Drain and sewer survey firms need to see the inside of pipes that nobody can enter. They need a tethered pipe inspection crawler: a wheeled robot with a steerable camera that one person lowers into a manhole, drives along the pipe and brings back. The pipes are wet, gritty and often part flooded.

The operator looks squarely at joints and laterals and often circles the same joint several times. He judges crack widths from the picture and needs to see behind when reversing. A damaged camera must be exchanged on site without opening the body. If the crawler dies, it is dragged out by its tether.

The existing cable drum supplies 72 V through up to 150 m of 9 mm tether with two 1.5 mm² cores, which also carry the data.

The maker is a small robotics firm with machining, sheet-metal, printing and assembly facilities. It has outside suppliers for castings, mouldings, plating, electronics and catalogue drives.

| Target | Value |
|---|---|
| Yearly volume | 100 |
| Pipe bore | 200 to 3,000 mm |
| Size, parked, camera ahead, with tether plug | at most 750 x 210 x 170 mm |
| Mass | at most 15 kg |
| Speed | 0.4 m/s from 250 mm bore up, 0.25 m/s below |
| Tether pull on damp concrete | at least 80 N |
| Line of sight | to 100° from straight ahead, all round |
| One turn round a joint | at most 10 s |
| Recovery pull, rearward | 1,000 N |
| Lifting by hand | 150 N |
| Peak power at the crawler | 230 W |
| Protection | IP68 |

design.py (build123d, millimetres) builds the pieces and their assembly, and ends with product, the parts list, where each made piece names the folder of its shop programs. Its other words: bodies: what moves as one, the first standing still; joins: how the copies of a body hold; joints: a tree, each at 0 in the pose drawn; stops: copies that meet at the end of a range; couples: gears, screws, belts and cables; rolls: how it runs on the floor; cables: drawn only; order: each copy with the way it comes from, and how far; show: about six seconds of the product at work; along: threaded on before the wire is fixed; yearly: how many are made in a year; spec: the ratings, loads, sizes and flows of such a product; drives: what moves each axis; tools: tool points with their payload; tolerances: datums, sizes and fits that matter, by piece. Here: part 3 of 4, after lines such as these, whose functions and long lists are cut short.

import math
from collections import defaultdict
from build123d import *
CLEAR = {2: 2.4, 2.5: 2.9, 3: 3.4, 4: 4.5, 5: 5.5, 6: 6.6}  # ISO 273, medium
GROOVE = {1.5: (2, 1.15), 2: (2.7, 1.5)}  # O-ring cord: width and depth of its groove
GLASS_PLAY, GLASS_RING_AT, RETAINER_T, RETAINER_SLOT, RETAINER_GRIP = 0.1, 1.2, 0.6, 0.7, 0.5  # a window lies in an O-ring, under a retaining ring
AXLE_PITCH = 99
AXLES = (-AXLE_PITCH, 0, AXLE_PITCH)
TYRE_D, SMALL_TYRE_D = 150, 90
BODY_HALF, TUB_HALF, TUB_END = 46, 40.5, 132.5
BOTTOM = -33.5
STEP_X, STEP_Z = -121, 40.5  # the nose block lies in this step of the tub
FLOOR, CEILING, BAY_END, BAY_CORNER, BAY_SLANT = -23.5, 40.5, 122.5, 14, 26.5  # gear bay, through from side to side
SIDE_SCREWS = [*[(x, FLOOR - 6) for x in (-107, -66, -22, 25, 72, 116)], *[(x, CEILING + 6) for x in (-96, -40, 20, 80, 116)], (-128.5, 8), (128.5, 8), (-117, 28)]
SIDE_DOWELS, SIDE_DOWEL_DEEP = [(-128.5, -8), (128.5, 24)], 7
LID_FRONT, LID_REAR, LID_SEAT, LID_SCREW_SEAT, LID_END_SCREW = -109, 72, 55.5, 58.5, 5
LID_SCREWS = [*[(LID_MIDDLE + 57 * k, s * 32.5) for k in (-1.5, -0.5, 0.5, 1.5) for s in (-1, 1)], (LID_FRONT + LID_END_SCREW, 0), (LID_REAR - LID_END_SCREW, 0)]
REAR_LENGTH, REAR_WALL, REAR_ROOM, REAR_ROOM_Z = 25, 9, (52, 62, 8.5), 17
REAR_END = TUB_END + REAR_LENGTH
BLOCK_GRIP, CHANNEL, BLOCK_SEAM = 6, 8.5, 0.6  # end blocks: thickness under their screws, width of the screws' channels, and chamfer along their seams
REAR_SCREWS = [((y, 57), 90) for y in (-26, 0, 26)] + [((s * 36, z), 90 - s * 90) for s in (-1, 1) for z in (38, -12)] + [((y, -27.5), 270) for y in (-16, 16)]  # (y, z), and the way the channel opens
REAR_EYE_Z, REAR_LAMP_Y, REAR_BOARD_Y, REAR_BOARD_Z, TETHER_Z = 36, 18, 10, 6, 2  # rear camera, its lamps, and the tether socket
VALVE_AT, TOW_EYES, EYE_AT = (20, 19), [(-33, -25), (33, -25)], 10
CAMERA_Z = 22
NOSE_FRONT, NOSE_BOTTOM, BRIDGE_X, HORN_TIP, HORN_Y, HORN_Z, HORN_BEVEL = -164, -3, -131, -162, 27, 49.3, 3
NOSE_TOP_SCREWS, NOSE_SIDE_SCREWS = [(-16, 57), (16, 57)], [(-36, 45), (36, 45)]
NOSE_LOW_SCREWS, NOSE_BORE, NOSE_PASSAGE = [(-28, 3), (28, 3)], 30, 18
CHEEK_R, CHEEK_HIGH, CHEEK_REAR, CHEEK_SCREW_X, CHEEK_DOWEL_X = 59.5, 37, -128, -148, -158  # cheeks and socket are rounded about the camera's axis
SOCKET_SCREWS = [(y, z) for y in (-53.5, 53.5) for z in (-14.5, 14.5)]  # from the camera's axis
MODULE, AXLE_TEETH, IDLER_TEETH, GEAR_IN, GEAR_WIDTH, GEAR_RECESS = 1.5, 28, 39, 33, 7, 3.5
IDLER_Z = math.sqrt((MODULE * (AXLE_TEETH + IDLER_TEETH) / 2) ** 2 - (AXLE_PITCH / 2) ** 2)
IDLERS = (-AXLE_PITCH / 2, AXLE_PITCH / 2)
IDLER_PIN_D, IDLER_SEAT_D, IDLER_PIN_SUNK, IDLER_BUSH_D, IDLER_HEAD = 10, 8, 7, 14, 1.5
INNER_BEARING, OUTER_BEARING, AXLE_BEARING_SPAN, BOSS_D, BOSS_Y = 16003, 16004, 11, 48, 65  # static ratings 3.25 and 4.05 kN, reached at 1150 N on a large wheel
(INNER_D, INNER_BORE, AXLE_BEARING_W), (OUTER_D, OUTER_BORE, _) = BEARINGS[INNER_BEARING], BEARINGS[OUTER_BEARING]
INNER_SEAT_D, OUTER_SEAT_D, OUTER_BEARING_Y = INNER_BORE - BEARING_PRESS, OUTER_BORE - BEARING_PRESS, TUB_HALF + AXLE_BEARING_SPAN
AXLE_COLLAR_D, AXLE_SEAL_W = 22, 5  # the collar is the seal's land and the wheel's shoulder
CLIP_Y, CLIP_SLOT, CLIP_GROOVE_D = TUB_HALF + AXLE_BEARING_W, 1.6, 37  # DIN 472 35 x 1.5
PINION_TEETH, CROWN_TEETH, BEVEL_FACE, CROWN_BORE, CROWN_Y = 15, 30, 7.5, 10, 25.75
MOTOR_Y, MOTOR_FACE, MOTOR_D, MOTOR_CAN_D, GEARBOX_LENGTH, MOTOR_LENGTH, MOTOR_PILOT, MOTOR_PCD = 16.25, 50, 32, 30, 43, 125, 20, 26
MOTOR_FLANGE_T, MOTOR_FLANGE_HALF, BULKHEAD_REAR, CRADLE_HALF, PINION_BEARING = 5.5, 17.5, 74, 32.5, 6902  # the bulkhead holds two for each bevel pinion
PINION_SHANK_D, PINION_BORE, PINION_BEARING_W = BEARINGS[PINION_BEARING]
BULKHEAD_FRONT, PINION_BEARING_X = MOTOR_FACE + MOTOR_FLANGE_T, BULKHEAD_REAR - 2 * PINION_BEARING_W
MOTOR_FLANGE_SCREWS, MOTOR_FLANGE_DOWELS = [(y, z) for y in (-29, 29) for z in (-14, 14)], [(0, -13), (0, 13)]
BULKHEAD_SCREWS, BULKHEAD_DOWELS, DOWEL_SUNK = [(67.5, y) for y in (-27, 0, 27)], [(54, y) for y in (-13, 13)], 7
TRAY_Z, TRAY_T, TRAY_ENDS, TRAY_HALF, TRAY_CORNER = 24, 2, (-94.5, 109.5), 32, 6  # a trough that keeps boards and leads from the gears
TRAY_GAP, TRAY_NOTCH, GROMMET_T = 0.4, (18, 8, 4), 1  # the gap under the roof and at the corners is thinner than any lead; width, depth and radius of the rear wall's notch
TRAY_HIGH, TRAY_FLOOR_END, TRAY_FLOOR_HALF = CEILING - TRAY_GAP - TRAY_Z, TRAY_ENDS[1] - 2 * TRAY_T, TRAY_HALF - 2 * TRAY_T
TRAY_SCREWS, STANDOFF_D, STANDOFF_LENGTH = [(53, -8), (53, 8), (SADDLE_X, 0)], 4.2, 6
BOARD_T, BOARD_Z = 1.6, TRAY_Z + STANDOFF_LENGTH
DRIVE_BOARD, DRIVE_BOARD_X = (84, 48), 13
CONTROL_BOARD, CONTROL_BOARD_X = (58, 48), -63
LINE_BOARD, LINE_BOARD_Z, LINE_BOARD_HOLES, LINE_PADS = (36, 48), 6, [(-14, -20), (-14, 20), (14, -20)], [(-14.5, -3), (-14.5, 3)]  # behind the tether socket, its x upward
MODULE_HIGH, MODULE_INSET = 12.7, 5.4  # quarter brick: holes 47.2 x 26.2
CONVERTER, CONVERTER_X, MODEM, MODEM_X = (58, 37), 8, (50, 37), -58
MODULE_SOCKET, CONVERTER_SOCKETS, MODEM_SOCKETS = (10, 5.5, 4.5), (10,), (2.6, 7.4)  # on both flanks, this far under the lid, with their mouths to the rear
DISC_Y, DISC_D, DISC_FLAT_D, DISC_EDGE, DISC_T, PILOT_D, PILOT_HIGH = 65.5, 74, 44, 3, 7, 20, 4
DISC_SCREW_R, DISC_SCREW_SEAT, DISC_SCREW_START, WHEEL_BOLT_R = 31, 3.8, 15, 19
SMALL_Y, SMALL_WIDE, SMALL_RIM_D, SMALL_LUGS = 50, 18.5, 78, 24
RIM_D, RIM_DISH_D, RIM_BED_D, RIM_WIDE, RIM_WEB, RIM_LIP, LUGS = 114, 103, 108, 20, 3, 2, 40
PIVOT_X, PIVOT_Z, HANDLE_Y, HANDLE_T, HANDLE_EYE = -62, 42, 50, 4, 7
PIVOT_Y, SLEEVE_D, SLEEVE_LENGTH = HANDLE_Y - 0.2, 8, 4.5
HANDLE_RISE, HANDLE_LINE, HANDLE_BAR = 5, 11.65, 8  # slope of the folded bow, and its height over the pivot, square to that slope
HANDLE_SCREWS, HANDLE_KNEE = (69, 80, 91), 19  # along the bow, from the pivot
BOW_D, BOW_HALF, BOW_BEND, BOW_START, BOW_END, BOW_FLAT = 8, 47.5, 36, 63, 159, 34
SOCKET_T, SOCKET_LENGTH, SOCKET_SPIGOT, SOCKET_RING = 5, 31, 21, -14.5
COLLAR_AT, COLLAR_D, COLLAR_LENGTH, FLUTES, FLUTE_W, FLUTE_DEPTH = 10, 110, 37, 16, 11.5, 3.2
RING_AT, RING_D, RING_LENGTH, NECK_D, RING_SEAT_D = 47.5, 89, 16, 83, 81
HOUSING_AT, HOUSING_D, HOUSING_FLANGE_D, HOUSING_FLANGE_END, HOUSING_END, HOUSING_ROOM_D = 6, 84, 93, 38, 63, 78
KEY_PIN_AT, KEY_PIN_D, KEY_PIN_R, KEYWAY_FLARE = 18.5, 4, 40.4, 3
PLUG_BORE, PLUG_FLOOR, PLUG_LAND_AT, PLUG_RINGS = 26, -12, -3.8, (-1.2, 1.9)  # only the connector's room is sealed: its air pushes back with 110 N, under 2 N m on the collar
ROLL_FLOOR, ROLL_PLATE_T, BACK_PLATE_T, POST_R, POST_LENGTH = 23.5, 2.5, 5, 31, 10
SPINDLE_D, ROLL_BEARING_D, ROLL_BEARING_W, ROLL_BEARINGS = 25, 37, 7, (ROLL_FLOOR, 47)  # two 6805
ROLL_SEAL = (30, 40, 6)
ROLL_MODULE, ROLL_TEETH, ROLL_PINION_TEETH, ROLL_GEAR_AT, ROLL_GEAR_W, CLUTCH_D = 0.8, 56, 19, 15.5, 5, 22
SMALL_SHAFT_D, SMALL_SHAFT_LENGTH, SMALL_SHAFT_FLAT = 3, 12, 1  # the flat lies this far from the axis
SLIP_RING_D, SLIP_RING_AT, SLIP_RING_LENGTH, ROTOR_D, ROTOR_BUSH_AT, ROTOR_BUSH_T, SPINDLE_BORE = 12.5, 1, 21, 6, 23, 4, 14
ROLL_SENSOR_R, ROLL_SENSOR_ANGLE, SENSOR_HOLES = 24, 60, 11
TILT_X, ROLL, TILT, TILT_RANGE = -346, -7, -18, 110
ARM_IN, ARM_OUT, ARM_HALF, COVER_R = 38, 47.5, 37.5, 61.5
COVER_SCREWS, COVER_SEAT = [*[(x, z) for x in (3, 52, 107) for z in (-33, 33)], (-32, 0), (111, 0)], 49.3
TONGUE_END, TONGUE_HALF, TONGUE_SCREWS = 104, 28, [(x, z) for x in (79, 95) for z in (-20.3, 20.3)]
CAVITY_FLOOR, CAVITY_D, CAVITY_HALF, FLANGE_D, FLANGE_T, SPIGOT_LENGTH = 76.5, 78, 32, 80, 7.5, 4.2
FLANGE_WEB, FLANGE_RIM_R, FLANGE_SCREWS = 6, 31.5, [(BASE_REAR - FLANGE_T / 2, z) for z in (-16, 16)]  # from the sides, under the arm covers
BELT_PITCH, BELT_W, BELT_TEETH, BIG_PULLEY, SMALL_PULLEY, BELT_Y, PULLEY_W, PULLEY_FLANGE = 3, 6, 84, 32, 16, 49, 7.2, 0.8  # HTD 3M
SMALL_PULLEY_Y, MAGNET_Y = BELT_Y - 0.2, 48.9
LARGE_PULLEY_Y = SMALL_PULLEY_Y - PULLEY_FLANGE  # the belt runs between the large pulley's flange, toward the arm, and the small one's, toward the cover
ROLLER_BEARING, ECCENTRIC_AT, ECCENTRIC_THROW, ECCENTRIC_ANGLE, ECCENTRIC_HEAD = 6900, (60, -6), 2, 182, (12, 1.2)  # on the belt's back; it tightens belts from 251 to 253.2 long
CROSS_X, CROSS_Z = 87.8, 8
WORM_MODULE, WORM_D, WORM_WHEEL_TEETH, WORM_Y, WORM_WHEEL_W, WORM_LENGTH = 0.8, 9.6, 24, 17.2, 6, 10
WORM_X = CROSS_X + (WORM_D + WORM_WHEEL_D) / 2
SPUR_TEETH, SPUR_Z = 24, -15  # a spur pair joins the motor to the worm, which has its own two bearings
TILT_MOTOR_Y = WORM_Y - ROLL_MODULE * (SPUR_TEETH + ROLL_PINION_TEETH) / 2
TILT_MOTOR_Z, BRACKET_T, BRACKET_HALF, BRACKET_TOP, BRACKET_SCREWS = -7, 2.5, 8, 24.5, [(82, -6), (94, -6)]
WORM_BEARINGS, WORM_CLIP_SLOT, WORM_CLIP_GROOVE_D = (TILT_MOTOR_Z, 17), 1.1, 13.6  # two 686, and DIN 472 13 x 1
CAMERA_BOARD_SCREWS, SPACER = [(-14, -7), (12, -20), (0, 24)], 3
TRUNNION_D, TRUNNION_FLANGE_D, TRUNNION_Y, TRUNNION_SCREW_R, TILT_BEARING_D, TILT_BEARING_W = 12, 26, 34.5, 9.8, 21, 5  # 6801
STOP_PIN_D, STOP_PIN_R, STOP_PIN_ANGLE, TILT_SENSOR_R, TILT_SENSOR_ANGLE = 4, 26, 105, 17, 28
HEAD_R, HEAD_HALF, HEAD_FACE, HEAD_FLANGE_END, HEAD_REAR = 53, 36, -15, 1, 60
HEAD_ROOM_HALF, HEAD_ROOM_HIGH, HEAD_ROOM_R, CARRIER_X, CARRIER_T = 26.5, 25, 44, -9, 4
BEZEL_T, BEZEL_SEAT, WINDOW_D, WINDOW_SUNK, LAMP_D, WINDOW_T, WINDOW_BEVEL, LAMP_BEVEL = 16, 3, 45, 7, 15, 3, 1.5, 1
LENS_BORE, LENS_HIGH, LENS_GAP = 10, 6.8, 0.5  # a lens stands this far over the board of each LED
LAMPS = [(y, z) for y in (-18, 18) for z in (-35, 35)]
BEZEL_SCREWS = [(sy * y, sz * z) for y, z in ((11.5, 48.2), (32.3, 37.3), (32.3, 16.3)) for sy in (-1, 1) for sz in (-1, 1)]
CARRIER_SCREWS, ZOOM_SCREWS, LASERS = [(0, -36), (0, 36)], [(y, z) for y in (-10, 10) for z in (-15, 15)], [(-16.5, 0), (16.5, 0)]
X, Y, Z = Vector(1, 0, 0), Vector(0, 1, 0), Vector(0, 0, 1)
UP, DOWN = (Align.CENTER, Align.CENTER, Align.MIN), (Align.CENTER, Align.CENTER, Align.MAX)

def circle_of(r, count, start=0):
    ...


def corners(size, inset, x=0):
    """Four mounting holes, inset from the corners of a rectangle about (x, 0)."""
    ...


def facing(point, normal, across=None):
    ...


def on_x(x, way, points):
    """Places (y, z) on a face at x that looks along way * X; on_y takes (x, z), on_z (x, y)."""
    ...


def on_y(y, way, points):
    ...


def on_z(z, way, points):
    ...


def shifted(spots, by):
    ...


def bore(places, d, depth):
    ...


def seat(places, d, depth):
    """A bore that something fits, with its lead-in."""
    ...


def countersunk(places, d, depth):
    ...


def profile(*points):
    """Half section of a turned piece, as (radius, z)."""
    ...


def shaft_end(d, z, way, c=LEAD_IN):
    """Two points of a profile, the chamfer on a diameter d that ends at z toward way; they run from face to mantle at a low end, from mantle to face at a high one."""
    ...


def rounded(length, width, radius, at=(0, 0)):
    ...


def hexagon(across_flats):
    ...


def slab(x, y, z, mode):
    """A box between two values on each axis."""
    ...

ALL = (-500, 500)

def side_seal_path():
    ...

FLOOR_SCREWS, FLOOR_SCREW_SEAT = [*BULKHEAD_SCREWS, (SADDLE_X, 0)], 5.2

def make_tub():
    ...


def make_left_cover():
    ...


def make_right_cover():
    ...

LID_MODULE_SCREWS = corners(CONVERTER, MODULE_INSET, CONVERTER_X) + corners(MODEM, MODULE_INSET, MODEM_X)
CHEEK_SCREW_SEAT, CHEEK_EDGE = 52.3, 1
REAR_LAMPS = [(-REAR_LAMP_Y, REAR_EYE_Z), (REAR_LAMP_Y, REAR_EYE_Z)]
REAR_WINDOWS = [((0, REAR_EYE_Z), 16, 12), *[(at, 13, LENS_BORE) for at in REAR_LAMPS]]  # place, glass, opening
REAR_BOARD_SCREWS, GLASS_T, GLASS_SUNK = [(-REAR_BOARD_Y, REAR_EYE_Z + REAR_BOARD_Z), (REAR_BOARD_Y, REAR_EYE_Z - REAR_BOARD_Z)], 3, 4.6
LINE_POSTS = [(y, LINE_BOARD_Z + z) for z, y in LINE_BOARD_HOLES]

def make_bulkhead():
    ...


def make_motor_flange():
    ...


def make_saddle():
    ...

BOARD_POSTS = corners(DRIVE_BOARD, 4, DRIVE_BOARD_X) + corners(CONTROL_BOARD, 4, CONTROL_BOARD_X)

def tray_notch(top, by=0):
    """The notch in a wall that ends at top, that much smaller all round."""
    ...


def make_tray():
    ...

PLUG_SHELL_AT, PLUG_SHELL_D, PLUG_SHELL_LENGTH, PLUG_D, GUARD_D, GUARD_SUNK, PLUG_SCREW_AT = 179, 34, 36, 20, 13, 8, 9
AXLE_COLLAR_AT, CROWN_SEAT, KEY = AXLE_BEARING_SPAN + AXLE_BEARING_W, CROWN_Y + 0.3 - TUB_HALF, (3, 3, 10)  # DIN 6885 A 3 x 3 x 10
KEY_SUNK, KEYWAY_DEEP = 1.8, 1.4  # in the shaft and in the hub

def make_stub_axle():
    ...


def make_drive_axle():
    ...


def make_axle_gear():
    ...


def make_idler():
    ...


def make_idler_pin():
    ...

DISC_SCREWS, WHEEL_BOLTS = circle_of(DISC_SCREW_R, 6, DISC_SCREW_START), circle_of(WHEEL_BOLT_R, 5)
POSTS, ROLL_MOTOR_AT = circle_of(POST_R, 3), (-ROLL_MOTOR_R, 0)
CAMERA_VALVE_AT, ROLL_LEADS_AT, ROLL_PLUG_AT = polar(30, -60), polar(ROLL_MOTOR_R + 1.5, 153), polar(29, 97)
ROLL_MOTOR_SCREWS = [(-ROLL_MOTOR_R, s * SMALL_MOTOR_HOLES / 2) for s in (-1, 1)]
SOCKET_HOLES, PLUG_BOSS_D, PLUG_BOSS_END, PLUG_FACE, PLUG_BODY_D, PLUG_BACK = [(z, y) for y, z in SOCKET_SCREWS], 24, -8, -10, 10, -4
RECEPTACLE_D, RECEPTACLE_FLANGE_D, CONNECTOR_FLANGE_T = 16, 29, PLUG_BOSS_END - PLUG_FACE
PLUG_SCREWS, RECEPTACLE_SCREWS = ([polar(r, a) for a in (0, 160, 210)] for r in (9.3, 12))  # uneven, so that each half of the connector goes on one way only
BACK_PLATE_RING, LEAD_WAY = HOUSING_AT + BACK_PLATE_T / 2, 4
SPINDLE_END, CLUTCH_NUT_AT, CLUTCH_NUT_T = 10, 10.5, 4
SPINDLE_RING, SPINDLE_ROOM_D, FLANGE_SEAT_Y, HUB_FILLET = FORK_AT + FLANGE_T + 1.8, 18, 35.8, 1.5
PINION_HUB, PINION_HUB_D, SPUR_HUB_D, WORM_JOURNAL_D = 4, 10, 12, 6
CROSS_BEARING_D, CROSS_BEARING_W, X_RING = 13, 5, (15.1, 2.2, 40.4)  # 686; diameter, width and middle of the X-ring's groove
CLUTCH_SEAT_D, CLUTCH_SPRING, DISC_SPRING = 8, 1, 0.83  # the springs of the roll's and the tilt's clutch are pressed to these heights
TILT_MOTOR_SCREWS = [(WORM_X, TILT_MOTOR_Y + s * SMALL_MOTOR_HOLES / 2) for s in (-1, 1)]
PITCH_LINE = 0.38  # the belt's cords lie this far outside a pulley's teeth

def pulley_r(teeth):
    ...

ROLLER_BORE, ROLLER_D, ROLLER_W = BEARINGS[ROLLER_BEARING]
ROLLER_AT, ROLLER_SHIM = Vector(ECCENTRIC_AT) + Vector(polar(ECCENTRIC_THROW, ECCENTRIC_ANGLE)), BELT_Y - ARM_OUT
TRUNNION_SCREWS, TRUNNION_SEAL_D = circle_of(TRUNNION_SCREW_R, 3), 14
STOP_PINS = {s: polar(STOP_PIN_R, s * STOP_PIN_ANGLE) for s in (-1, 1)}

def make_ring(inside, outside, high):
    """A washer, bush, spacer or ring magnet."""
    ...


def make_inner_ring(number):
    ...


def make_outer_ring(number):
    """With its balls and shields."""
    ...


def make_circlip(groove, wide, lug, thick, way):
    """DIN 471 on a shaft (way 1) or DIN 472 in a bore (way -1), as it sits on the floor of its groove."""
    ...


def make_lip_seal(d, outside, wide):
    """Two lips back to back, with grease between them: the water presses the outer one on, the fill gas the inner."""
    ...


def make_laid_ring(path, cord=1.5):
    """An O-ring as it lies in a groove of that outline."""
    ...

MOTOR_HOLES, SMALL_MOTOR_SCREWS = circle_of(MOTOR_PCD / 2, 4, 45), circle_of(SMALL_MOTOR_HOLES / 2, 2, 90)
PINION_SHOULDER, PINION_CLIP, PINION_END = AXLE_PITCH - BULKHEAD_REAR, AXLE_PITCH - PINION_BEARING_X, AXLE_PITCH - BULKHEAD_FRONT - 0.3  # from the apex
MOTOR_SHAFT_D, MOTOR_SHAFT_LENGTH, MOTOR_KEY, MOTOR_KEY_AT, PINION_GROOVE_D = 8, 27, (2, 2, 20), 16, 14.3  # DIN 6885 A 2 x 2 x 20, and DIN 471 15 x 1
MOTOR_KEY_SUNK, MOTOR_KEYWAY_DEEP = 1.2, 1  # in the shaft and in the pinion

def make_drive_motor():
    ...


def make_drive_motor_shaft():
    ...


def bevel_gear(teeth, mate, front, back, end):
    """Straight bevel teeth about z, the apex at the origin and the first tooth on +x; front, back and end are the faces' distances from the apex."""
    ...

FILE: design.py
def make_bevel_pinion():
    """It slides on the motor's shaft and key, which then carry torque only: 50 MPa on the key at the rated 2.9 N m, and 66 at the peak of 3.8."""
    r, groove, clip, floor = PINION_SHANK_D / 2, PINION_GROOVE_D / 2, PINION_CLIP + 1.1, AXLE_PITCH - MOTOR_FACE - MOTOR_SHAFT_LENGTH - 1
    with BuildPart() as gear:
        bevel_gear(PINION_TEETH, CROWN_TEETH, 16.6, 23.6, PINION_SHOULDER)
        revolve(profile((0, PINION_SHOULDER), (r, PINION_SHOULDER), (r, PINION_CLIP), (groove, PINION_CLIP), (groove, clip), (r, clip), *shaft_end(PINION_SHANK_D, PINION_END, 1, 0.3), (0, PINION_END)), Axis.Z)
        seat(on_z(PINION_END, 1, [(0, 0)]), MOTOR_SHAFT_D + 0.04, PINION_END - floor)
        slab((0, MOTOR_SHAFT_D / 2 + MOTOR_KEYWAY_DEEP), (-MOTOR_KEY[0] / 2, MOTOR_KEY[0] / 2), (floor, PINION_END), Mode.SUBTRACT)
    return gear.part


def make_crown_gear():
    with BuildPart() as gear:
        bevel_gear(CROWN_TEETH, PINION_TEETH, CROWN_Y - MOTOR_Y, 15, GEAR_IN + GEAR_RECESS - MOTOR_Y)
        Hole(CROWN_BORE / 2)
        slab((0, CROWN_BORE / 2 + KEYWAY_DEEP), (-KEY[0] / 2, KEY[0] / 2), ALL, Mode.SUBTRACT)
    return gear.part


def make_key(wide, high, length):
    with BuildPart() as key:
        with BuildSketch(Plane.YZ):
            SlotOverall(length, wide, rotation=90)
        extrude(amount=high)
    return key.part


BELT_BACK = 0.8
BELT_WHEELS = [(Vector(0, 0), pulley_r(BIG_PULLEY)), (Vector(CROSS_X, CROSS_Z), pulley_r(SMALL_PULLEY)), (ROLLER_AT, -ROLLER_D / 2 - BELT_BACK)]  # clockwise; the roller lies outside the loop


def belt_runs(h=0):
    """Start and end of each straight, h outside the belt's cords."""
    runs = []
    for (a, from_r), (b, to_r) in zip(BELT_WHEELS, BELT_WHEELS[1:] + BELT_WHEELS[:1]):
        out = (b - a).normalized().rotate(Axis.Z, math.degrees(math.acos((from_r - to_r) / (b - a).length)))
        runs.append((a + (from_r + h) * out, b + (to_r + h) * out))
    return runs


def belt_line(h=0):
    runs = belt_runs(h)
    with BuildLine() as line:
        for (start, end), (following, _) in zip(runs, runs[1:] + runs[:1]):
            Line(start, end)
            TangentArc(end, following, tangent=end - start)
    return line.wire()


# the belt's first tooth lies BELT_PHASE along its upper straight, so that its teeth stand in both pulleys' grooves
BELT_START, BELT_END = belt_runs()[0]
BELT_LEAVES = math.atan2(BELT_START.Y, BELT_START.X)
BELT_PHASE = (BELT_LEAVES + math.radians(TILT)) * pulley_r(BIG_PULLEY) % BELT_PITCH
SMALL_PULLEY_ANGLE = math.degrees((BELT_PHASE - (BELT_END - BELT_START).length) / pulley_r(SMALL_PULLEY) - BELT_LEAVES) % (360 / SMALL_PULLEY)


def make_belt():
    tooth, cords = [(-1, 0), (-0.85, 0.55), (-0.4, 1.1), (0.4, 1.1), (0.85, 0.55), (1, 0)], belt_line()
    along = [((BELT_PHASE + k * BELT_PITCH + u) / (BELT_TEETH * BELT_PITCH) % 1, PITCH_LINE + deep) for k in range(BELT_TEETH) for u, deep in tooth]
    teeth = Wire.make_polygon([cords @ share + deep * (cords % share).cross(Z) for share, deep in along])
    with BuildPart() as belt:
        extrude(Face(belt_line(BELT_BACK), [teeth]), amount=BELT_W, dir=Z)
    return belt.part


# ---------------------------------------------------------------- bought: electrics and optics
def turned(*steps):
    """A round unit from (diameter, z from, z to), one after the other along z."""
    with BuildPart() as unit:
        revolve(profile((0, steps[0][1]), *[(d / 2, z) for d, z0, z1 in steps for z in (z0, z1)], (0, steps[-1][2])), Axis.Z)
    return unit.part


MODULE_PLATE = 2.5


def make_module(size, sockets):
    """A potted module on its base plate, with its sockets."""
    with BuildPart() as module:
        extrude(rounded(*size, 2), amount=MODULE_HIGH, dir=Z)
        with BuildSketch(Plane.XY.offset(MODULE_PLATE)):
            with Locations(*corners(size, 0)):
                RectangleRounded(18, 18, 3)
        extrude(amount=MODULE_HIGH, mode=Mode.SUBTRACT)
        bore(on_z(MODULE_PLATE, 1, corners(size, MODULE_INSET)), CLEAR[3], MODULE_PLATE)
        with Locations(*[(0, s * (size[1] + MODULE_SOCKET[1]) / 2, z) for s in (-1, 1) for z in sockets]):
            Box(*MODULE_SOCKET)
    return module.part


def make_angle_sensor():
    """The Hall chip looks along -x, at the ring magnet."""
    with BuildPart() as sensor:
        extrude(rounded(10, SENSOR_HOLES + 5, 2), amount=BOARD_T, dir=Z)
        slab((-4.8, -1.8), (-1.5, 1.5), (BOARD_T, BOARD_T + 1), Mode.ADD)
        slab((1.5, 4.8), (-3, 3), (BOARD_T, BOARD_T + 2.9), Mode.ADD)
        bore(on_z(BOARD_T, 1, circle_of(SENSOR_HOLES / 2, 2, 90)), CLEAR[2], BOARD_T)
    return sensor.part


def make_zoom_block():
    """Its mounting face is at z = 0, and it looks along +z."""
    with BuildPart() as block:
        extrude(rounded(30, 38, 3), amount=58, dir=-Z)
        revolve(profile((0, 0), (11.95, 0), (11.95, 14), (10.5, 14), (10, 12.5), (8, 12.5), (7.5, 11), (0, 11)), Axis.Z)
        with Locations((0, 0, 10)):
            Sphere(3.5, arc_size1=0)
        bore(on_z(0, 1, ZOOM_SCREWS), 2, 5)
    return block.part


def make_laser():
    with BuildPart() as laser:
        Cylinder(2.98, 14, align=UP)
        bore(on_z(14, 1, [(0, 0)]), 2.5, 1)
    return laser.part


def make_disc(d, thick):
    """A window for a seat of d."""
    return turned((d - GLASS_PLAY, 0, thick))


def make_lamp_lens():
    with BuildPart() as lens:
        Cylinder(LENS_BORE / 2 - 0.05, LENS_HIGH, align=UP)
        bore(on_z(0, -1, [(0, 0)]), 5, 2)
    return lens.part


def make_rear_camera():
    return turned((15, -16, -7), (11.95, -7, 3))


def make_slip_ring_stator():
    with BuildPart() as stator:
        Cylinder(SLIP_RING_D / 2, SLIP_RING_LENGTH, align=UP)
        bore(on_z(SLIP_RING_LENGTH, 1, [(0, 0)]), ROTOR_D + 0.04, 8.1)
    return stator.part


def make_slip_ring_rotor():
    return turned((ROTOR_D, SLIP_RING_LENGTH - 8, ROTOR_BUSH_AT + ROTOR_BUSH_T - SLIP_RING_AT))


def make_rotor_bush():
    """It drives the rotor without forcing it; its slit goes over the leads, and lets the fill gas through."""
    with BuildPart() as bush:
        add(make_ring(ROTOR_D - 0.2, SPINDLE_BORE + 0.2, ROTOR_BUSH_T))
        slab((0, SPINDLE_BORE), (-0.75, 0.75), ALL, Mode.SUBTRACT)
    return bush.part


def make_camera_plug():
    with BuildPart() as plug:
        add(turned((9.8, PLUG_FACE - 6, PLUG_FACE), (PLUG_BOSS_D - 0.2, PLUG_FACE, PLUG_BOSS_END), (PLUG_BODY_D - 0.04, PLUG_BOSS_END, PLUG_BACK)))
        countersunk(on_z(PLUG_FACE, -1, PLUG_SCREWS), 2, CONNECTOR_FLANGE_T)
    return plug.part


def make_camera_receptacle():
    back = -SOCKET_SPIGOT - CONNECTOR_FLANGE_T
    with BuildPart() as receptacle:
        add(turned((RECEPTACLE_FLANGE_D, back, -SOCKET_SPIGOT), (RECEPTACLE_D - 0.04, -SOCKET_SPIGOT, PLUG_FACE - 0.5)))
        bore(on_z(PLUG_FACE, 1, [(0, 0)]), 10, 6.5)
        countersunk(on_z(back, -1, RECEPTACLE_SCREWS), 2, CONNECTOR_FLANGE_T)
    return receptacle.part


MOTOR_SOCKET = (7, 4, 3)


def make_motor_socket():
    with BuildPart() as socket:
        Box(*MOTOR_SOCKET, align=UP)
        slab((-MOTOR_SOCKET[0], 0), (-1.4, 1.4), (0.5, 2.5), Mode.SUBTRACT)
    return socket.part


def make_tether_socket():
    """M24 x 1.5 into the wall, below z = 0, and M22 x 1 for the plug's nut."""
    with BuildPart() as socket:
        add(turned((14, -REAR_WALL - 4, -REAR_WALL), (24, -REAR_WALL, 0), (22, 0, 14.5)))
        extrude(hexagon(28), amount=3, dir=Z)
        bore(on_z(14.5, 1, [(0, 0)]), 16, 10)
    return socket.part


def make_tether_plug():
    with BuildPart() as plug:
        revolve(profile((0, 6), (7.9, 6), (7.9, 14.5), (11, 14.5), (11, 4.5), *shaft_end(28, 4.5, -1, 1), *shaft_end(28, 20.5, 1, 1), (PLUG_D / 2 - 0.05, 20.5), (PLUG_D / 2 - 0.05, 38.5), (0, 38.5)), Axis.Z)
        bore(on_z(20.5, 1, circle_of(15, 12)), 3.5, 16)
    return plug.part


GUARD_WIRE, GUARD_TURNS = 1.8, 18


def make_spring_guard():
    r = (GUARD_D - 0.1 - GUARD_WIRE) / 2
    with BuildPart() as guard:
        with BuildSketch(Plane.XZ):
            with Locations(*[(r, (k + 0.5) * GUARD_WIRE) for k in range(GUARD_TURNS)]):
                Circle(GUARD_WIRE / 2)
            with Locations((r, 0)):
                Rectangle(GUARD_WIRE / 2, GUARD_TURNS * GUARD_WIRE, align=(Align.CENTER, Align.MIN))
        revolve(axis=Axis.Z)
    return guard.part


def make_fill_valve():
    with BuildPart() as valve:
        add(turned((8, -REAR_WALL, 0), (9, 0, 14)))
        extrude(hexagon(11), amount=4, dir=Z)
    return valve.part


def make_camera_valve():
    with BuildPart() as valve:
        add(turned((6, -BACK_PLATE_T - 3, 0), (7, 0, 3.5)))
        extrude(hexagon(9), amount=2, dir=Z)
    return valve.part


def make_tray_grommet():
    """It rides in the notch of the tray's rear wall, and the roof keeps it there."""
    with BuildPart() as grommet:
        extrude(tray_notch(0, -GROMMET_T), amount=TRAY_T / 2 + GROMMET_T, both=True)
        extrude(tray_notch(0, -GROMMET_T) - tray_notch(0), amount=TRAY_T / 2, both=True, mode=Mode.SUBTRACT)
        extrude(tray_notch(0, GROMMET_T), amount=TRAY_T + GROMMET_T, both=True, mode=Mode.SUBTRACT)
        split(bisect_by=Plane.XZ, keep=Keep.TOP)
    return grommet.part


def make_desiccant():
    with BuildPart() as pack:
        Box(30, 20, 6, align=UP)
        fillet(pack.edges().group_by(Axis.Z)[-1], 2.5)
    return pack.part


# ---------------------------------------------------------------- layout: where each copy lies, what it moves with, and when it goes in
places, bodies, joins, groups = defaultdict(list), defaultdict(list), [], []
HERE = [Location()]


def point(frame, *at):
    return [round(v, 3) for v in (frame * Pos(*at)).position]


def heading(frame, way):
    return [round(v, 5) for v in (frame * Pos(way)).position - frame.position]


def meshed(angle, teeth, mate, toward, near=0):
    """The angle of a gear of mate teeth that lies in the direction toward from one of teeth, which stands at angle."""
    turn, step = toward + 180 + 180 / mate - (angle - toward) * teeth / mate, 360 / mate
    return turn + step * round((near - turn) / step)


class Group:
    """Pieces that are put together in one go, placed in one frame."""

    def __init__(self, name, frame, body):
        self.name, self.frame, self.body, self.steps = name, frame, body, []

    def put(self, piece, spots=HERE, way=Z, travel=30, body=None, join=None, together=False, lift=0):
        """A copy on each spot, brought from way as that spot sees it, and lift higher than it will stand; gives the first copy's name."""
        names = []
        for spot in spots:
            place = self.frame * spot
            places[piece].append(place)
            name = f"{piece}-{len(places[piece])}"
            bodies[body or self.body].append(name)
            if join:
                joins.append([name, *join])
            moves = {"path": [heading(place, lift * Z), heading(place, travel * way)]} if lift else {"from": heading(place, way), "travel": travel}
            if (names or together) and self.steps[-1].get("from") == moves.get("from"):
                self.steps[-1]["put"].append(name)
            else:
                self.steps.append({"put": [name], **moves})
            names.append(name)
        return names[0]

    def take(self, group, way, travel, lift=0):
        """The group is brought from way, that much higher than it will stand."""
        groups.append({"group": group.name, "steps": group.steps})
        moves = {"path": [[0, 0, lift], heading(self.frame, travel * way)]} if lift else {"from": heading(self.frame, way), "travel": travel}
        self.steps.append({"put": ["@" + group.name], **moves})

    def bearing(self, number, spot, way, travel, housing, shaft_body, lift=0):
        """Gives the name of its inner ring."""
        self.put(f"Bearing {number} outer ring", [spot], way, travel, join=(housing, "press"), lift=lift)
        return self.put(f"Bearing {number} inner ring", [spot], way, travel, shaft_body, together=True, lift=lift)

    def board(self, piece, spot, holes, spacer, screw):
        """A board on spacers, its parts on the side of the spot's z."""
        feet = [spot * Pos(hole) for hole in holes]
        self.put(spacer, shifted(feet, -SPACER), travel=45)
        self.put(piece, [spot], travel=45)
        self.put(screw, shifted(feet, BOARD_T), travel=45)

    def window(self, glass, spots, d, thick):
        """A glass on its ledge, sealed round its edge and held against the fill gas."""
        self.put(f"O-ring {d - 0.5}x1.5", shifted(spots, GLASS_RING_AT))
        self.put(glass, spots)
        self.put(f"Retaining ring {d}", shifted(spots, thick))

    def sensor(self, spot, screw):
        self.put("Angle sensor", [spot])
        self.put(screw, [spot * Pos(x, y, BOARD_T) for x, y in circle_of(SENSOR_HOLES / 2, 2, 90)])


CHASSIS = Pos(Z=TYRE_D / 2)
ROLL_JOINT = CHASSIS * facing((NOSE_FRONT, 0, CAMERA_Z), -X, Z)
FORK = CHASSIS * Pos(TILT_X, 0, CAMERA_Z) * Rot(X=ROLL)
HEAD = FORK * Rot(Y=TILT)
SIDES, WHEELS = {"left": -1, "right": 1}, ("front", "middle", "rear")

# the gear train as it stands, from the rear axle forward
IDLER_RISE = math.degrees(math.atan2(IDLER_Z, AXLE_PITCH / 2))
axle_angle, idler_angle = {"rear": 18}, {}
for driver, driven, idler in (("rear", "middle", "rear"), ("middle", "front", "front")):
    idler_angle[idler] = meshed(axle_angle[driver], AXLE_TEETH, IDLER_TEETH, 180 - IDLER_RISE)
    axle_angle[driven] = meshed(idler_angle[idler], IDLER_TEETH, AXLE_TEETH, 180 + IDLER_RISE, 10)


def on_axle(s, wheel, y):
    return facing((AXLES[WHEELS.index(wheel)], s * y, 0), s * Y, X) * Rot(Z=-s * axle_angle[wheel])


def build_cradle():
    cradle, motors = Group("motor cradle", CHASSIS, "chassis"), Group("motors", CHASSIS, "chassis")
    bulkhead = cradle.put("Bulkhead")
    cradle.put("Dowel 3x10", on_x(BULKHEAD_FRONT + 5, -1, MOTOR_FLANGE_DOWELS), join=(bulkhead, "press"))
    motors.put("Motor flange")
    for side, s in SIDES.items():
        face, turn, body = facing((MOTOR_FACE, s * MOTOR_Y, 0), X, Z), s * 90 % (360 / PINION_TEETH), f"{side} motor"
        for k in range(2):
            cradle.bearing(PINION_BEARING, face * Pos(Z=PINION_BEARING_X - MOTOR_FACE + k * PINION_BEARING_W), Z, 25, bulkhead, body)
        apex = facing((AXLE_PITCH, s * MOTOR_Y, 0), -X, Z) * Rot(Z=turn)
        cradle.put("Bevel pinion", [apex], -Z, 25, body)
        cradle.put("Shaft circlip 15", shifted([apex], PINION_CLIP + 0.05), body=body)
        motors.put("Drive motor", [face], -Z, 25)
        motors.put("Drive motor shaft", [face * Rot(Z=-turn)], -Z, 25, body, together=True)
        motors.put("Motor key", [face * Rot(Z=-turn) * Pos(MOTOR_SHAFT_D / 2 - MOTOR_KEY_SUNK, 0, MOTOR_KEY_AT)], X, 8, body)
        motors.put("Sunk screw M3x10", [face * Pos(x, y, MOTOR_FLANGE_T) for x, y in MOTOR_HOLES])
    cradle.take(motors, -X, 25)
    cradle.put("Cap screw M3x12", on_x(MOTOR_FACE, -1, MOTOR_FLANGE_SCREWS))
    cradle.put("Saddle", way=-X, travel=50)
    return cradle


def build_tray():
    shelf = Group("tray", CHASSIS, "chassis")
    tray = shelf.put("Tray", [Pos(Z=TRAY_Z)])
    shelf.put("Standoff M3x6", on_z(TRAY_Z, 1, BOARD_POSTS), -Z, join=(tray, "press"))
    shelf.put("Tray grommet", on_x(TRAY_ENDS[1] - TRAY_T / 2, 1, [(0, TRAY_Z + TRAY_HIGH)]), Y, 15)
    return shelf


def build_side(side, s):
    train = Group(f"{side} train", CHASSIS, "chassis")
    cover = train.put(f"{side.title()} cover")
    train.put("Dowel 4x12", on_y(s * BODY_HALF, -s, SIDE_DOWELS), join=(cover, "press"))
    for wheel in WHEELS:
        at, body = lambda y: on_axle(s, wheel, y), f"{side} {wheel} wheel"
        inward = lambda y: [at(y) * Rot(X=180)]
        train.put("Bore circlip 35", [at(CLIP_Y + 0.05)], -Z)
        train.bearing(INNER_BEARING, at(TUB_HALF), -Z, 30, cover, body)
        train.bearing(OUTER_BEARING, at(OUTER_BEARING_Y), Z, 30, cover, body)
        train.put("Drive axle" if wheel == "rear" else "Stub axle", [at(TUB_HALF)], travel=45, body=body)
        train.put("Axle seal", [at(BOSS_Y - AXLE_SEAL_W - 0.3)], join=(cover, "press"))
        train.put("Axle gear", [at(GEAR_IN)], -Z, body=body)
        if wheel != "rear":
            train.put("Large washer M5", inward(GEAR_IN + GEAR_RECESS), body=body)
            train.put("Button screw M5x8", inward(GEAR_IN + GEAR_RECESS - 1.2), body=body)
    for idler, x in zip(("front", "rear"), IDLERS):
        spot = facing((x, s * GEAR_IN, IDLER_Z), s * Y, X) * Rot(Z=-s * idler_angle[idler])
        bushed = Group(f"{side} {idler} idler", CHASSIS, f"{side} {idler} idler")
        gear = bushed.put("Idler", [spot])
        bushed.put("Idler bush", shifted([spot], IDLER_HEAD - 0.05), join=(gear, "press"))
        train.take(bushed, -s * Y, 20)
        train.put("Idler pin", [spot], -Z, join=(cover, "press"))
    train.put("Key", [at(TUB_HALF + CROWN_SEAT + KEY[2] / 2 + 0.2) * Pos(CROWN_BORE / 2 - KEY_SUNK, 0)], -Z, body=body)
    train.put("Crown gear", [at(MOTOR_Y)], -Z, body=body)
    train.put("Large washer M4", inward(CROWN_Y), body=body)
    train.put("Button screw M4x8", inward(CROWN_Y - 1), body=body)
    return train


def build_rear():
    rear, wall = Group("rear block", CHASSIS, "chassis"), REAR_END - REAR_WALL
    block = rear.put("Rear block")
    for at, glass, _ in REAR_WINDOWS:
        rear.window(f"Rear window {glass}", on_x(REAR_END - GLASS_SUNK, 1, [at]), glass, GLASS_T)
    rear.put("Lamp lens", on_x(wall - SPACER + LENS_GAP, 1, REAR_LAMPS), -Z, join=(block, "glue"))
    board = facing((wall - SPACER - BOARD_T, 0, REAR_EYE_Z), X, Y)
    rear.put("Spacer M2.5x3", on_x(wall, -1, REAR_BOARD_SCREWS))
    rear.put("Rear lamp board", [board], -Z)
    rear.put("Cap screw M2.5x8", on_x(wall - SPACER - BOARD_T, -1, REAR_BOARD_SCREWS))
    rear.put("Rear camera", on_x(wall, 1, [(0, REAR_EYE_Z)]), -Z, join=(block, "glue"))  # in silicone, which lets it be drawn out
    rear.put("Tether socket", on_x(REAR_END, 1, [(0, TETHER_Z)]))
    rear.put("Fill valve", on_x(REAR_END, 1, [VALVE_AT]))
    rear.put("Post", on_x(wall, -1, LINE_POSTS))
    rear.put("Line board", [facing((wall - POST_LENGTH, 0, LINE_BOARD_Z), -X, Z)])
    rear.put("Cap screw M3x6", on_x(wall - POST_LENGTH - BOARD_T, -1, LINE_POSTS))
    return rear


def build_lid():
    lid = Group("lid", CHASSIS, "chassis")
    lid.put("Lid")
    lid.put("Converter", on_z(LID_SEAT, -1, [(CONVERTER_X, 0)]))
    lid.put("Modem", on_z(LID_SEAT, -1, [(MODEM_X, 0)]))
    lid.put("Cap screw M3x6", on_z(LID_SEAT - MODULE_PLATE, -1, LID_MODULE_SCREWS))
    return lid


def build_handle():
    handle = Group("handle", CHASSIS * Pos(PIVOT_X, 0, PIVOT_Z) * Rot(Y=-HANDLE_RISE), "handle")
    handle.put("Handle bow", [Pos(Z=HANDLE_LINE)])
    for s in (-1, 1):
        screws = [(x, HANDLE_LINE) for x in HANDLE_SCREWS]
        handle.put("Handle arm", on_y(s * (HANDLE_Y + HANDLE_T / 2) + HANDLE_T / 2, -1, [(0, 0)]), -s * Z)
        handle.put("Cap screw M3x14", on_y(s * (HANDLE_Y + HANDLE_T), s, screws))
        handle.put("Lock nut M3", on_y(s * (2 * BOW_HALF - HANDLE_Y), -s, screws), travel=10)
    return handle


def fit_wheel(robot, side, s, wheel):
    at, body = lambda y: on_axle(s, wheel, y), f"{side} {wheel} wheel"
    small = Group(f"{side} {wheel} small wheel", CHASSIS, body)
    rim = small.put("Small rim", [at(SMALL_Y)])
    small.put("Small tyre", [at(SMALL_Y)], join=(rim, "overmould"))
    small.put("Wheel disc", [at(DISC_Y)])
    small.put("Cap screw M3x10", [at(DISC_Y + DISC_SCREW_SEAT) * Pos(p) for p in DISC_SCREWS])
    robot.take(small, s * Y, 40)
    hub = DISC_Y + DISC_T + PILOT_HIGH
    robot.put("Large washer M6", [at(hub)], body=body)
    robot.put("Button screw M6x12", [at(hub + 1.6)], body=body)
    if wheel != "middle":
        large, web = Group(f"{side} {wheel} large wheel", CHASSIS, body), DISC_Y + DISC_T
        rim = large.put("Dished rim", [at(web)])
        large.put("Large tyre", [at(web)], join=(rim, "overmould"))
        robot.take(large, s * Y, 30)
        for piece, y in (("Washer M5", 0), ("Spring washer M5", 1), ("Cap screw M5x12", 2.2)):
            robot.put(piece, [at(web + RIM_WEB + y) * Pos(p) for p in WHEEL_BOLTS], travel=35, body=body)


def build_head():
    head = Group("head", HEAD, "head")
    shell = head.put("Head shell")
    for trunnion, s in (("Hollow trunnion", -1), ("Drive trunnion", 1)):
        spot = facing((0, s * TRUNNION_Y, 0), s * Y, X)
        head.put("Dowel 4x10", on_y(s * (HEAD_HALF - 5.5), s, [STOP_PINS[s]]), join=(shell, "press"))
        head.put("O-ring 10x1.5", shifted([spot], -GROOVE[1.5][1] / 2))
        head.put(trunnion, [spot])
        head.put("Sunk screw M2.5x8", [spot * Pos(x, y, 3) for x, y in TRUNNION_SCREWS])
    head.put("Trunnion liner", on_y(-HEAD_ROOM_HALF, -1, [(0, 0)]), join=("Hollow trunnion-1", "glue"))
    head.put("Desiccant", on_x(HEAD_REAR - 3, -1, [(0, 0)]), travel=80, join=(shell, "glue"))
    optics = Group("optics", HEAD * facing((CARRIER_X, 0, 0), -X, Y), "head")
    carrier = optics.put("Lens carrier")
    optics.put("Zoom camera", way=-Z)
    optics.put("Sunk screw M2x8", on_z(CARRIER_T, 1, ZOOM_SCREWS))
    optics.put("Laser", on_z(0, 1, LASERS), join=(carrier, "glue"))
    head.take(optics, -X, 75)
    head.put("Lamp board", [facing((CARRIER_X - CARRIER_T, 0, 0), -X, Y)])
    head.put("Button screw M3x10", on_x(CARRIER_X - CARRIER_T - BOARD_T, -1, CARRIER_SCREWS))
    head.put("Bezel seal", on_x(HEAD_FACE + GROOVE[1.5][1] / 2, -1, [(0, 0)]))
    front, face = Group("bezel", HEAD, "head"), HEAD_FACE - BEZEL_T
    bezel = front.put("Bezel")
    for glass, points, d in (("Window", [(0, 0)], WINDOW_D), ("Lamp window", LAMPS[:3], LAMP_D), ("Lamp diffuser", LAMPS[3:], LAMP_D)):
        front.window(glass, on_x(face + WINDOW_SUNK, -1, points), d, WINDOW_T)
    front.put("Lamp lens", on_x(CARRIER_X - CARRIER_T - BOARD_T - LENS_GAP, -1, LAMPS), -Z, join=(bezel, "glue"))
    head.take(front, -X, 25)
    head.put("Cap screw M3x8", on_x(HEAD_FACE - BEZEL_SEAT, -1, BEZEL_SCREWS))
    return head

def build_fork():
    fork = Group("camera", FORK, "fork")
    fork.put("Fork base")
    fork.board("Camera board", facing((CAVITY_FLOOR + SPACER, 0, 0), X, Y), CAMERA_BOARD_SCREWS, "Spacer M3x3", "Cap screw M3x8")

    cross = Group("cross shaft", FORK * facing((CROSS_X, 0, CROSS_Z), Y, X), "cross shaft")
    shaft, cheek_y = cross.put("Cross shaft", [Rot(Z=SMALL_PULLEY_ANGLE)]), WORM_Y - WORM_WHEEL_W / 2
    cross.put("Worm wheel", [Pos(Z=WORM_Y)], -Z, 60)
    cross.put("Clutch disc spring", on_z(cheek_y, -1, [(0, 0)]), travel=60)
    cross.put("Thin nut M8", on_z(cheek_y - DISC_SPRING, -1, [(0, 0)]), travel=60, join=(shaft, "glue"))  # threadlocker
    fork.take(cross, Y, 100)

    drive, face, axis = Group("tilt drive", FORK, "fork"), facing((WORM_X, TILT_MOTOR_Y, TILT_MOTOR_Z), -Z, X), Pos(WORM_X, WORM_Y)
    pinion = meshed(0, SPUR_TEETH, ROLL_PINION_TEETH, -90)
    bracket = drive.put("Tilt bracket")
    ring = drive.bearing(686, axis * Pos(Z=WORM_BEARINGS[0]), X, 20, bracket, "worm", lift=8)
    drive.put("Worm", [axis * Pos(Z=CROSS_Z)], travel=50, body="worm", join=(ring, "press"))
    drive.bearing(686, axis * Pos(Z=WORM_BEARINGS[1]), Z, 20, bracket, "worm")
    drive.put("Bore circlip 13", [axis * Pos(Z=WORM_BEARINGS[1] + CROSS_BEARING_W + 0.05)])
    drive.put("Tilt motor", [face], -Z)
    shaft = drive.put("Tilt motor shaft", [face * Rot(Z=-pinion)], -Z, body="tilt motor", together=True)
    drive.put("Sunk screw M2x5", on_z(TILT_MOTOR_Z - BRACKET_T, -1, TILT_MOTOR_SCREWS))
    for gear, spot, top, body, join in (("Worm spur gear", axis, SPUR_HUB_D / 2, "worm", None),
                                        ("Tilt pinion", Pos(WORM_X, TILT_MOTOR_Y) * Rot(Z=pinion), SMALL_SHAFT_FLAT + 3, "tilt motor", (shaft, "glue"))):
        drive.put(gear, shifted([spot], SPUR_Z), -Z, body=body, join=join)
        drive.put("Set screw M2x3", [spot * facing((top, 0, SPUR_Z - PINION_HUB / 2), X)], travel=10, body=body)
    fork.take(drive, X, 50)
    fork.put("Sunk screw M3x12", on_y(ARM_IN, 1, BRACKET_SCREWS))

    for side, s in SIDES.items():
        over = Rot(X=90 - 90 * s)
        limb = Group(f"{side} arm", FORK * over, "fork")
        arm = limb.put("Arm")
        limb.put("X-ring", on_y(X_RING[2], 1, [(0, 0)]))
        limb.bearing(6801, facing((0, ARM_OUT - TILT_BEARING_W, 0), Y, X), Z, 20, arm, "head")
        limb.bearing(686, facing((CROSS_X, ARM_IN, s * CROSS_Z), Y, X), -Z, 20, arm, "cross shaft")
        if s < 0:
            limb.put("Arm liner", on_y(ARM_IN, 1, [(CROSS_X, CROSS_Z)]), join=(arm, "glue"))
            limb.sensor(facing((0, ARM_OUT, 0), Y, X) * Rot(Z=-TILT_SENSOR_ANGLE) * Pos(TILT_SENSOR_R, 0), "Cap screw M2x5")
        else:
            fork.take(build_head(), Y, 110)
        fork.put("Tongue seal", on_y(s * (ARM_IN - GROOVE[1.5][1] / 2), s, [(0, 0)]))
        fork.take(limb, s * Y, 30)
        fork.put("Sunk screw M3x16", on_y(s * ARM_OUT, s, TONGUE_SCREWS))
    for s in (-1, 1):
        fork.put("Shaft circlip 12", on_y(s * (ARM_OUT + 0.1), s, [(0, 0)]), body="head")
    fork.put("Tilt magnet", on_y(-MAGNET_Y, -1, [(0, 0)]), body="head", join=("Hollow trunnion-1", "glue"))
    for pulley, screw, spot, y, way, top, body in (("Large pulley", "Set screw M3x8", Rot(Y=TILT), LARGE_PULLEY_Y, 1, TRUNNION_D / 2 - 0.7 + 8, "head"),
                                                   ("Small pulley", "Set screw M2.5x3", Pos(CROSS_X, 0, CROSS_Z) * Rot(Y=SMALL_PULLEY_ANGLE), SMALL_PULLEY_Y + PULLEY_W, -1, 5, "cross shaft")):
        fork.put(pulley, [spot * facing((0, y, 0), way * Y, X)], way * Z, body=body)
        fork.put(screw, [spot * facing((top, y + way * PULLEY_W / 2, 0), X)], travel=15, body=body)
    fork.put("Belt", on_y(BELT_Y + BELT_W, -1, [(0, 0)]), -Z)  # slack without its roller, it hooks in behind the small pulley's flange

    tensioner, spot = Group("tensioner", FORK, "fork"), facing((ROLLER_AT.X, BELT_Y, ROLLER_AT.Y), Y, X) * Rot(Z=-ECCENTRIC_ANGLE)
    eccentric = tensioner.put("Eccentric", shifted([spot], ROLLER_W))
    tensioner.put(f"Bearing {ROLLER_BEARING} inner ring", [spot], -Z, join=(eccentric, "press"))
    tensioner.put(f"Bearing {ROLLER_BEARING} outer ring", [spot], -Z, body="belt roller", together=True)
    tensioner.put("Roller shim", shifted([spot], -ROLLER_SHIM), -Z)
    fork.take(tensioner, Y, 20)
    fork.put("Sunk screw M3x14", on_y(BELT_Y + ROLLER_W + ECCENTRIC_HEAD[1], 1, [ECCENTRIC_AT]))
    return fork


def build_roll_joint():
    joint, turning = Group("roll joint", ROLL_JOINT, "chassis"), Rot(Z=-ROLL)
    spindle = joint.put("Spindle", [turning], body="fork")
    joint.put("O-ring 75.5x1.5", [Pos(Z=SPINDLE_RING)], body="fork")

    shell = Group("roll housing", ROLL_JOINT, "chassis")
    housing = shell.put("Roll housing")
    for z, way in zip(ROLL_BEARINGS, (-Z, Z)):
        shell.bearing(6805, Pos(Z=z), way, 30, housing, "fork")
    shell.put("Roll seal", [Pos(Z=HOUSING_END - ROLL_SEAL[2] - 0.5)], join=(housing, "press"))
    shell.put("Collar", [Pos(Z=COLLAR_AT)], travel=60)
    shell.put("Roll ring", [Pos(Z=RING_AT)], join=(housing, "glue"))
    joint.take(shell, -Z, 60)
    joint.put("Shaft circlip 25", [Pos(Z=ROLL_FLOOR - 1.2) * turning], -Z, body="fork")

    drive, plate = Group("roll drive", ROLL_JOINT, "chassis"), ROLL_FLOOR - ROLL_PLATE_T
    face, pinion = facing((*ROLL_MOTOR_AT, ROLL_FLOOR), -Z, X), meshed(-ROLL, ROLL_TEETH, ROLL_PINION_TEETH, 180, 180)
    disc = drive.put("Roll motor plate", [Pos(Z=plate)])
    drive.put("Plate liner", on_z(plate, 1, [ROLL_LEADS_AT]), join=(disc, "glue"))
    drive.put("Roll motor", [face], -Z)
    shaft = drive.put("Roll motor shaft", [face * Rot(Z=-pinion)], -Z, body="roll motor", together=True)
    drive.put("Sunk screw M2x5", on_z(plate, -1, ROLL_MOTOR_SCREWS))
    spot = Pos(*ROLL_MOTOR_AT, ROLL_GEAR_AT) * Rot(Z=pinion)
    drive.put("Roll pinion", [spot], -Z, body="roll motor", join=(shaft, "glue"))  # retaining compound
    drive.put("Set screw M2x3", [spot * facing((SMALL_SHAFT_FLAT + 3, 0, -PINION_HUB / 2), X)], travel=10, body="roll motor")
    joint.take(drive, -Z, 60)
    joint.put("Post", on_z(plate, -1, POSTS))
    joint.put("Roll gear", [Pos(Z=ROLL_GEAR_AT) * turning], -Z, body="fork")
    joint.put("Clutch wave spring", [Pos(Z=ROLL_GEAR_AT - CLUTCH_SPRING)], -Z, body="fork")
    nut = joint.put("Clutch nut", [Pos(Z=CLUTCH_NUT_AT) * turning], -Z, body="fork", join=(spindle, "glue"))  # threadlocker
    joint.put("Roll magnet", [Pos(Z=CLUTCH_NUT_AT + 1)], -Z, body="fork", join=(nut, "glue"))

    # The back plate is wired on the bench; the rotor's two small plugs go ahead of it through the spindle's bore.
    back, front = Group("back plate", ROLL_JOINT, "chassis"), HOUSING_AT + BACK_PLATE_T
    lid = back.put("Back plate")
    back.put("O-ring 75.5x1.5", [Pos(Z=BACK_PLATE_RING)])
    for z in PLUG_RINGS[::-1]:
        back.put("O-ring 23.5x1.5", [Pos(Z=z)], -Z)
    back.put("Camera valve", on_z(HOUSING_AT, -1, [CAMERA_VALVE_AT]))
    back.sensor(Rot(Z=ROLL_SENSOR_ANGLE) * Pos(ROLL_SENSOR_R, 0, front), "Cap screw M2x4")
    back.put("Motor socket", [Pos(*ROLL_PLUG_AT, front) * Rot(Z=45)], join=(lid, "glue"))
    back.put("Slip ring stator", [Pos(Z=SLIP_RING_AT)], join=(lid, "glue"))
    rotor = back.put("Slip ring rotor", [Pos(Z=SLIP_RING_AT)], body="fork", together=True)
    bush = back.put("Rotor bush", [Pos(Z=ROTOR_BUSH_AT)], body="fork", join=(rotor, "press"))
    joins.append([bush, spindle, "press"])
    back.put("O-ring 10x1.5", [Pos(Z=PLUG_BOSS_END + GROOVE[1.5][1] / 2)], -Z)
    back.put("Camera plug", way=-Z)
    back.put("Sunk screw M2x5", on_z(PLUG_FACE, -1, PLUG_SCREWS))
    joint.take(back, -Z, 30)
    joint.put("Sealing screw M3x10", on_z(HOUSING_AT, -1, POSTS))
    return joint


def build_camera():
    """The rotor's leads are plugged into the camera board while the fork stands off the spindle; for service it comes off the same way."""
    camera = build_fork()
    camera.take(build_roll_joint(), X, 20)
    for s in (-1, 1):
        camera.put("Sunk screw M3x16", on_y(s * ARM_OUT, s, FLANGE_SCREWS))
        camera.put("Cover seal", on_y(s * (ARM_OUT - GROOVE[1.5][1] / 2), s, [(0, 0)]))
        camera.put("Arm cover", [Rot(X=90 - 90 * s)], Y)
        camera.put("Cap screw M3x6", on_y(s * COVER_SEAT, s, COVER_SCREWS))
    return camera


def build_robot():
    robot, sunk = Group("robot", CHASSIS, "chassis"), GROOVE[1.5][1] / 2
    tub = robot.put("Tub")
    robot.put("Dowel 3x10", on_z(FLOOR - DOWEL_SUNK, 1, BULKHEAD_DOWELS), travel=100, join=(tub, "press"))
    robot.take(build_cradle(), Y, 90, lift=3.3)
    robot.put("Sealing washer M4", on_z(BOTTOM + FLOOR_SCREW_SEAT, -1, FLOOR_SCREWS))
    robot.put("Cap screw M4x12", on_z(BOTTOM + FLOOR_SCREW_SEAT - 1, -1, FLOOR_SCREWS))
    robot.take(build_tray(), Y, 90)
    robot.put("Cap screw M3x6", on_z(TRAY_Z + TRAY_T, 1, TRAY_SCREWS), travel=50)
    robot.put("Desiccant", on_z(FLOOR, 1, [(-90, 0)]), Y, 60, join=(tub, "glue"))
    for side, s in SIDES.items():
        robot.put("Side seal", on_y(s * (TUB_HALF - sunk), -1, [(0, 0)]), -s * Z)
        robot.take(build_side(side, s), s * Y, 30)
        robot.put("Sunk screw M3x12", on_y(s * BODY_HALF, s, SIDE_SCREWS))

    robot.put("Rear seal", on_x(TUB_END - sunk, 1, [(0, 0)]))
    robot.take(build_rear(), X, 20)
    robot.put("Cap screw M4x12", on_x(TUB_END + BLOCK_GRIP, 1, [at for at, _ in REAR_SCREWS]), travel=35)
    robot.put("Eye bolt", on_x(REAR_END, 1, TOW_EYES))
    robot.put("O-ring 24.5x1.5", on_x(sunk - TUB_END, -1, [(0, CAMERA_Z)]))
    nose = robot.put("Nose block", way=-X)
    robot.put("Cap screw M4x12", on_x(STEP_X - BLOCK_GRIP, -1, NOSE_TOP_SCREWS + NOSE_SIDE_SCREWS) + on_x(-TUB_END - BLOCK_GRIP, -1, NOSE_LOW_SCREWS), travel=50)
    for side, s in SIDES.items():
        robot.put("Dowel 4x12", on_y(s * (BODY_HALF - 6), s, [(CHEEK_DOWEL_X, CAMERA_Z)]), join=(nose, "press"))
        robot.put(f"{side.title()} cheek", way=s * Y)
        robot.put("Cap screw M5x16", on_y(s * CHEEK_SCREW_SEAT, s, [(CHEEK_SCREW_X, CAMERA_Z)]))
    mount = Group("camera socket", ROLL_JOINT, "chassis")
    socket = mount.put("Camera socket")
    mount.put("Dowel 4x6", on_x(KEY_PIN_R, 1, [(0, KEY_PIN_AT)]), join=(socket, "press"))
    mount.put("O-ring 16x1.5", [Pos(Z=sunk - SOCKET_SPIGOT)], -Z)
    mount.put("Camera receptacle", way=-Z)
    mount.put("Sunk screw M2x5", on_z(-SOCKET_SPIGOT - CONNECTOR_FLANGE_T, -1, RECEPTACLE_SCREWS))
    mount.put("O-ring 27.5x1.5", [Pos(Z=SOCKET_RING)], -Z)
    robot.take(mount, -X, 30)
    robot.put("Cap screw M4x12", on_x(NOSE_FRONT - SOCKET_T, -1, [(y, CAMERA_Z + z) for y, z in SOCKET_SCREWS]), travel=45)

    robot.put("Drive board", [Pos(DRIVE_BOARD_X, 0, BOARD_Z)], travel=40)
    robot.put("Control board", [Pos(CONTROL_BOARD_X, 0, BOARD_Z)], travel=40)
    robot.put("Cap screw M3x6", on_z(BOARD_Z + BOARD_T, 1, BOARD_POSTS), travel=45)
    robot.put("Lid seal", [Pos(Z=LID_SEAT - GROOVE[2][1] / 2)])
    robot.take(build_lid(), Z, 30)
    robot.put("Cap screw M3x8", on_z(LID_SCREW_SEAT, 1, LID_SCREWS))

    robot.take(build_handle(), Z, 40)
    for s in (-1, 1):
        for piece, y in (("Pivot sleeve", 0), ("Pivot shim", SLEEVE_LENGTH), ("Button screw M5x10", SLEEVE_LENGTH + 0.5)):
            robot.put(piece, on_y(s * (PIVOT_Y + y), s, [(PIVOT_X, PIVOT_Z)]))
    for side, s in SIDES.items():
        for wheel in ("middle", "front", "rear"):
            fit_wheel(robot, side, s, wheel)
    robot.take(build_camera(), -X, 50)

    plug = Group("tether plug", CHASSIS * facing((PLUG_SHELL_AT, 0, TETHER_Z), X, Y), "chassis")
    plug.put("Tether plug", [Pos(Z=REAR_END - PLUG_SHELL_AT)])
    shell = plug.put("Plug shell")
    plug.put("Set screw M4x6", [facing((s * (PLUG_D / 2 - 0.05 + 6), 0, PLUG_SCREW_AT), s * X) for s in (-1, 1)])
    plug.put("Spring guard", [Pos(Z=PLUG_SHELL_LENGTH - GUARD_SUNK)], join=(shell, "glue"))  # potted
    robot.take(plug, X, 25)
    return robot


steps = build_robot().steps


def copies(name, piece):
    return [place * piece for place in places[name]]


if __name__ == "__main__":
    assembly = Compound(children=[
        *copies("Tub", make_tub()),  # Tub
        *copies("Bulkhead", make_bulkhead()),  # Bulkhead
        *copies("Motor flange", make_motor_flange()),  # Motor flange
        *copies("Drive motor", make_drive_motor()),  # Drive motor
        *copies("Drive motor shaft", make_drive_motor_shaft()),  # Drive motor shaft
        *copies("Motor key", make_key(*MOTOR_KEY)),  # Motor key
        *copies("Bearing 6902 outer ring", make_outer_ring(6902)),  # Bearing 6902 outer ring
        *copies("Bearing 6902 inner ring", make_inner_ring(6902)),  # Bearing 6902 inner ring
        *copies("Shaft circlip 15", make_circlip(PINION_GROOVE_D, 2.2, 3.6, 1, 1)),  # Shaft circlip 15
        *copies("Bevel pinion", make_bevel_pinion()),  # Bevel pinion
        *copies("Saddle", make_saddle()),  # Saddle
        *copies("Tray", make_tray()),  # Tray
        *copies("Tray grommet", make_tray_grommet()),  # Tray grommet
        *copies("Standoff M3x6", make_ring(3, STANDOFF_D, STANDOFF_LENGTH)),  # Standoff M3x6
        *copies("Sealing washer M4", make_ring(4.1, 7.2, 1)),  # Sealing washer M4
        *copies("Desiccant", make_desiccant()),  # Desiccant
        *copies("Side seal", make_laid_ring(side_seal_path())),  # Side seal
        *copies("Left cover", make_left_cover()),  # Left cover
        *copies("Bearing 16003 outer ring", make_outer_ring(16003)),  # Bearing 16003 outer ring
        *copies("Bearing 16003 inner ring", make_inner_ring(16003)),  # Bearing 16003 inner ring
        *copies("Bearing 16004 outer ring", make_outer_ring(16004)),  # Bearing 16004 outer ring
        *copies("Bearing 16004 inner ring", make_inner_ring(16004)),  # Bearing 16004 inner ring
        *copies("Stub axle", make_stub_axle()),  # Stub axle
        *copies("Bore circlip 35", make_circlip(CLIP_GROOVE_D, 3.4, 5.4, 1.5, -1)),  # Bore circlip 35
        *copies("Axle seal", make_lip_seal(AXLE_COLLAR_D, OUTER_BORE, AXLE_SEAL_W)),  # Axle seal
        *copies("Axle gear", make_axle_gear()),  # Axle gear
        *copies("Large washer M5", make_ring(5.3, 15, 1.2)),  # Large washer M5
        *copies("Drive axle", make_drive_axle()),  # Drive axle
        *copies("Idler", make_idler()),  # Idler
        *copies("Idler bush", make_ring(IDLER_PIN_D, IDLER_BUSH_D, 6)),  # Idler bush
        *copies("Idler pin", make_idler_pin()),  # Idler pin
        *copies("Key", make_key(*KEY)),  # Key
        *copies("Crown gear", make_crown_gear()),  # Crown gear
        *copies("Large washer M4", make_ring(4.3, 12, 1)),  # Large washer M4
        *copies("Right cover", make_right_cover()),  # Right cover
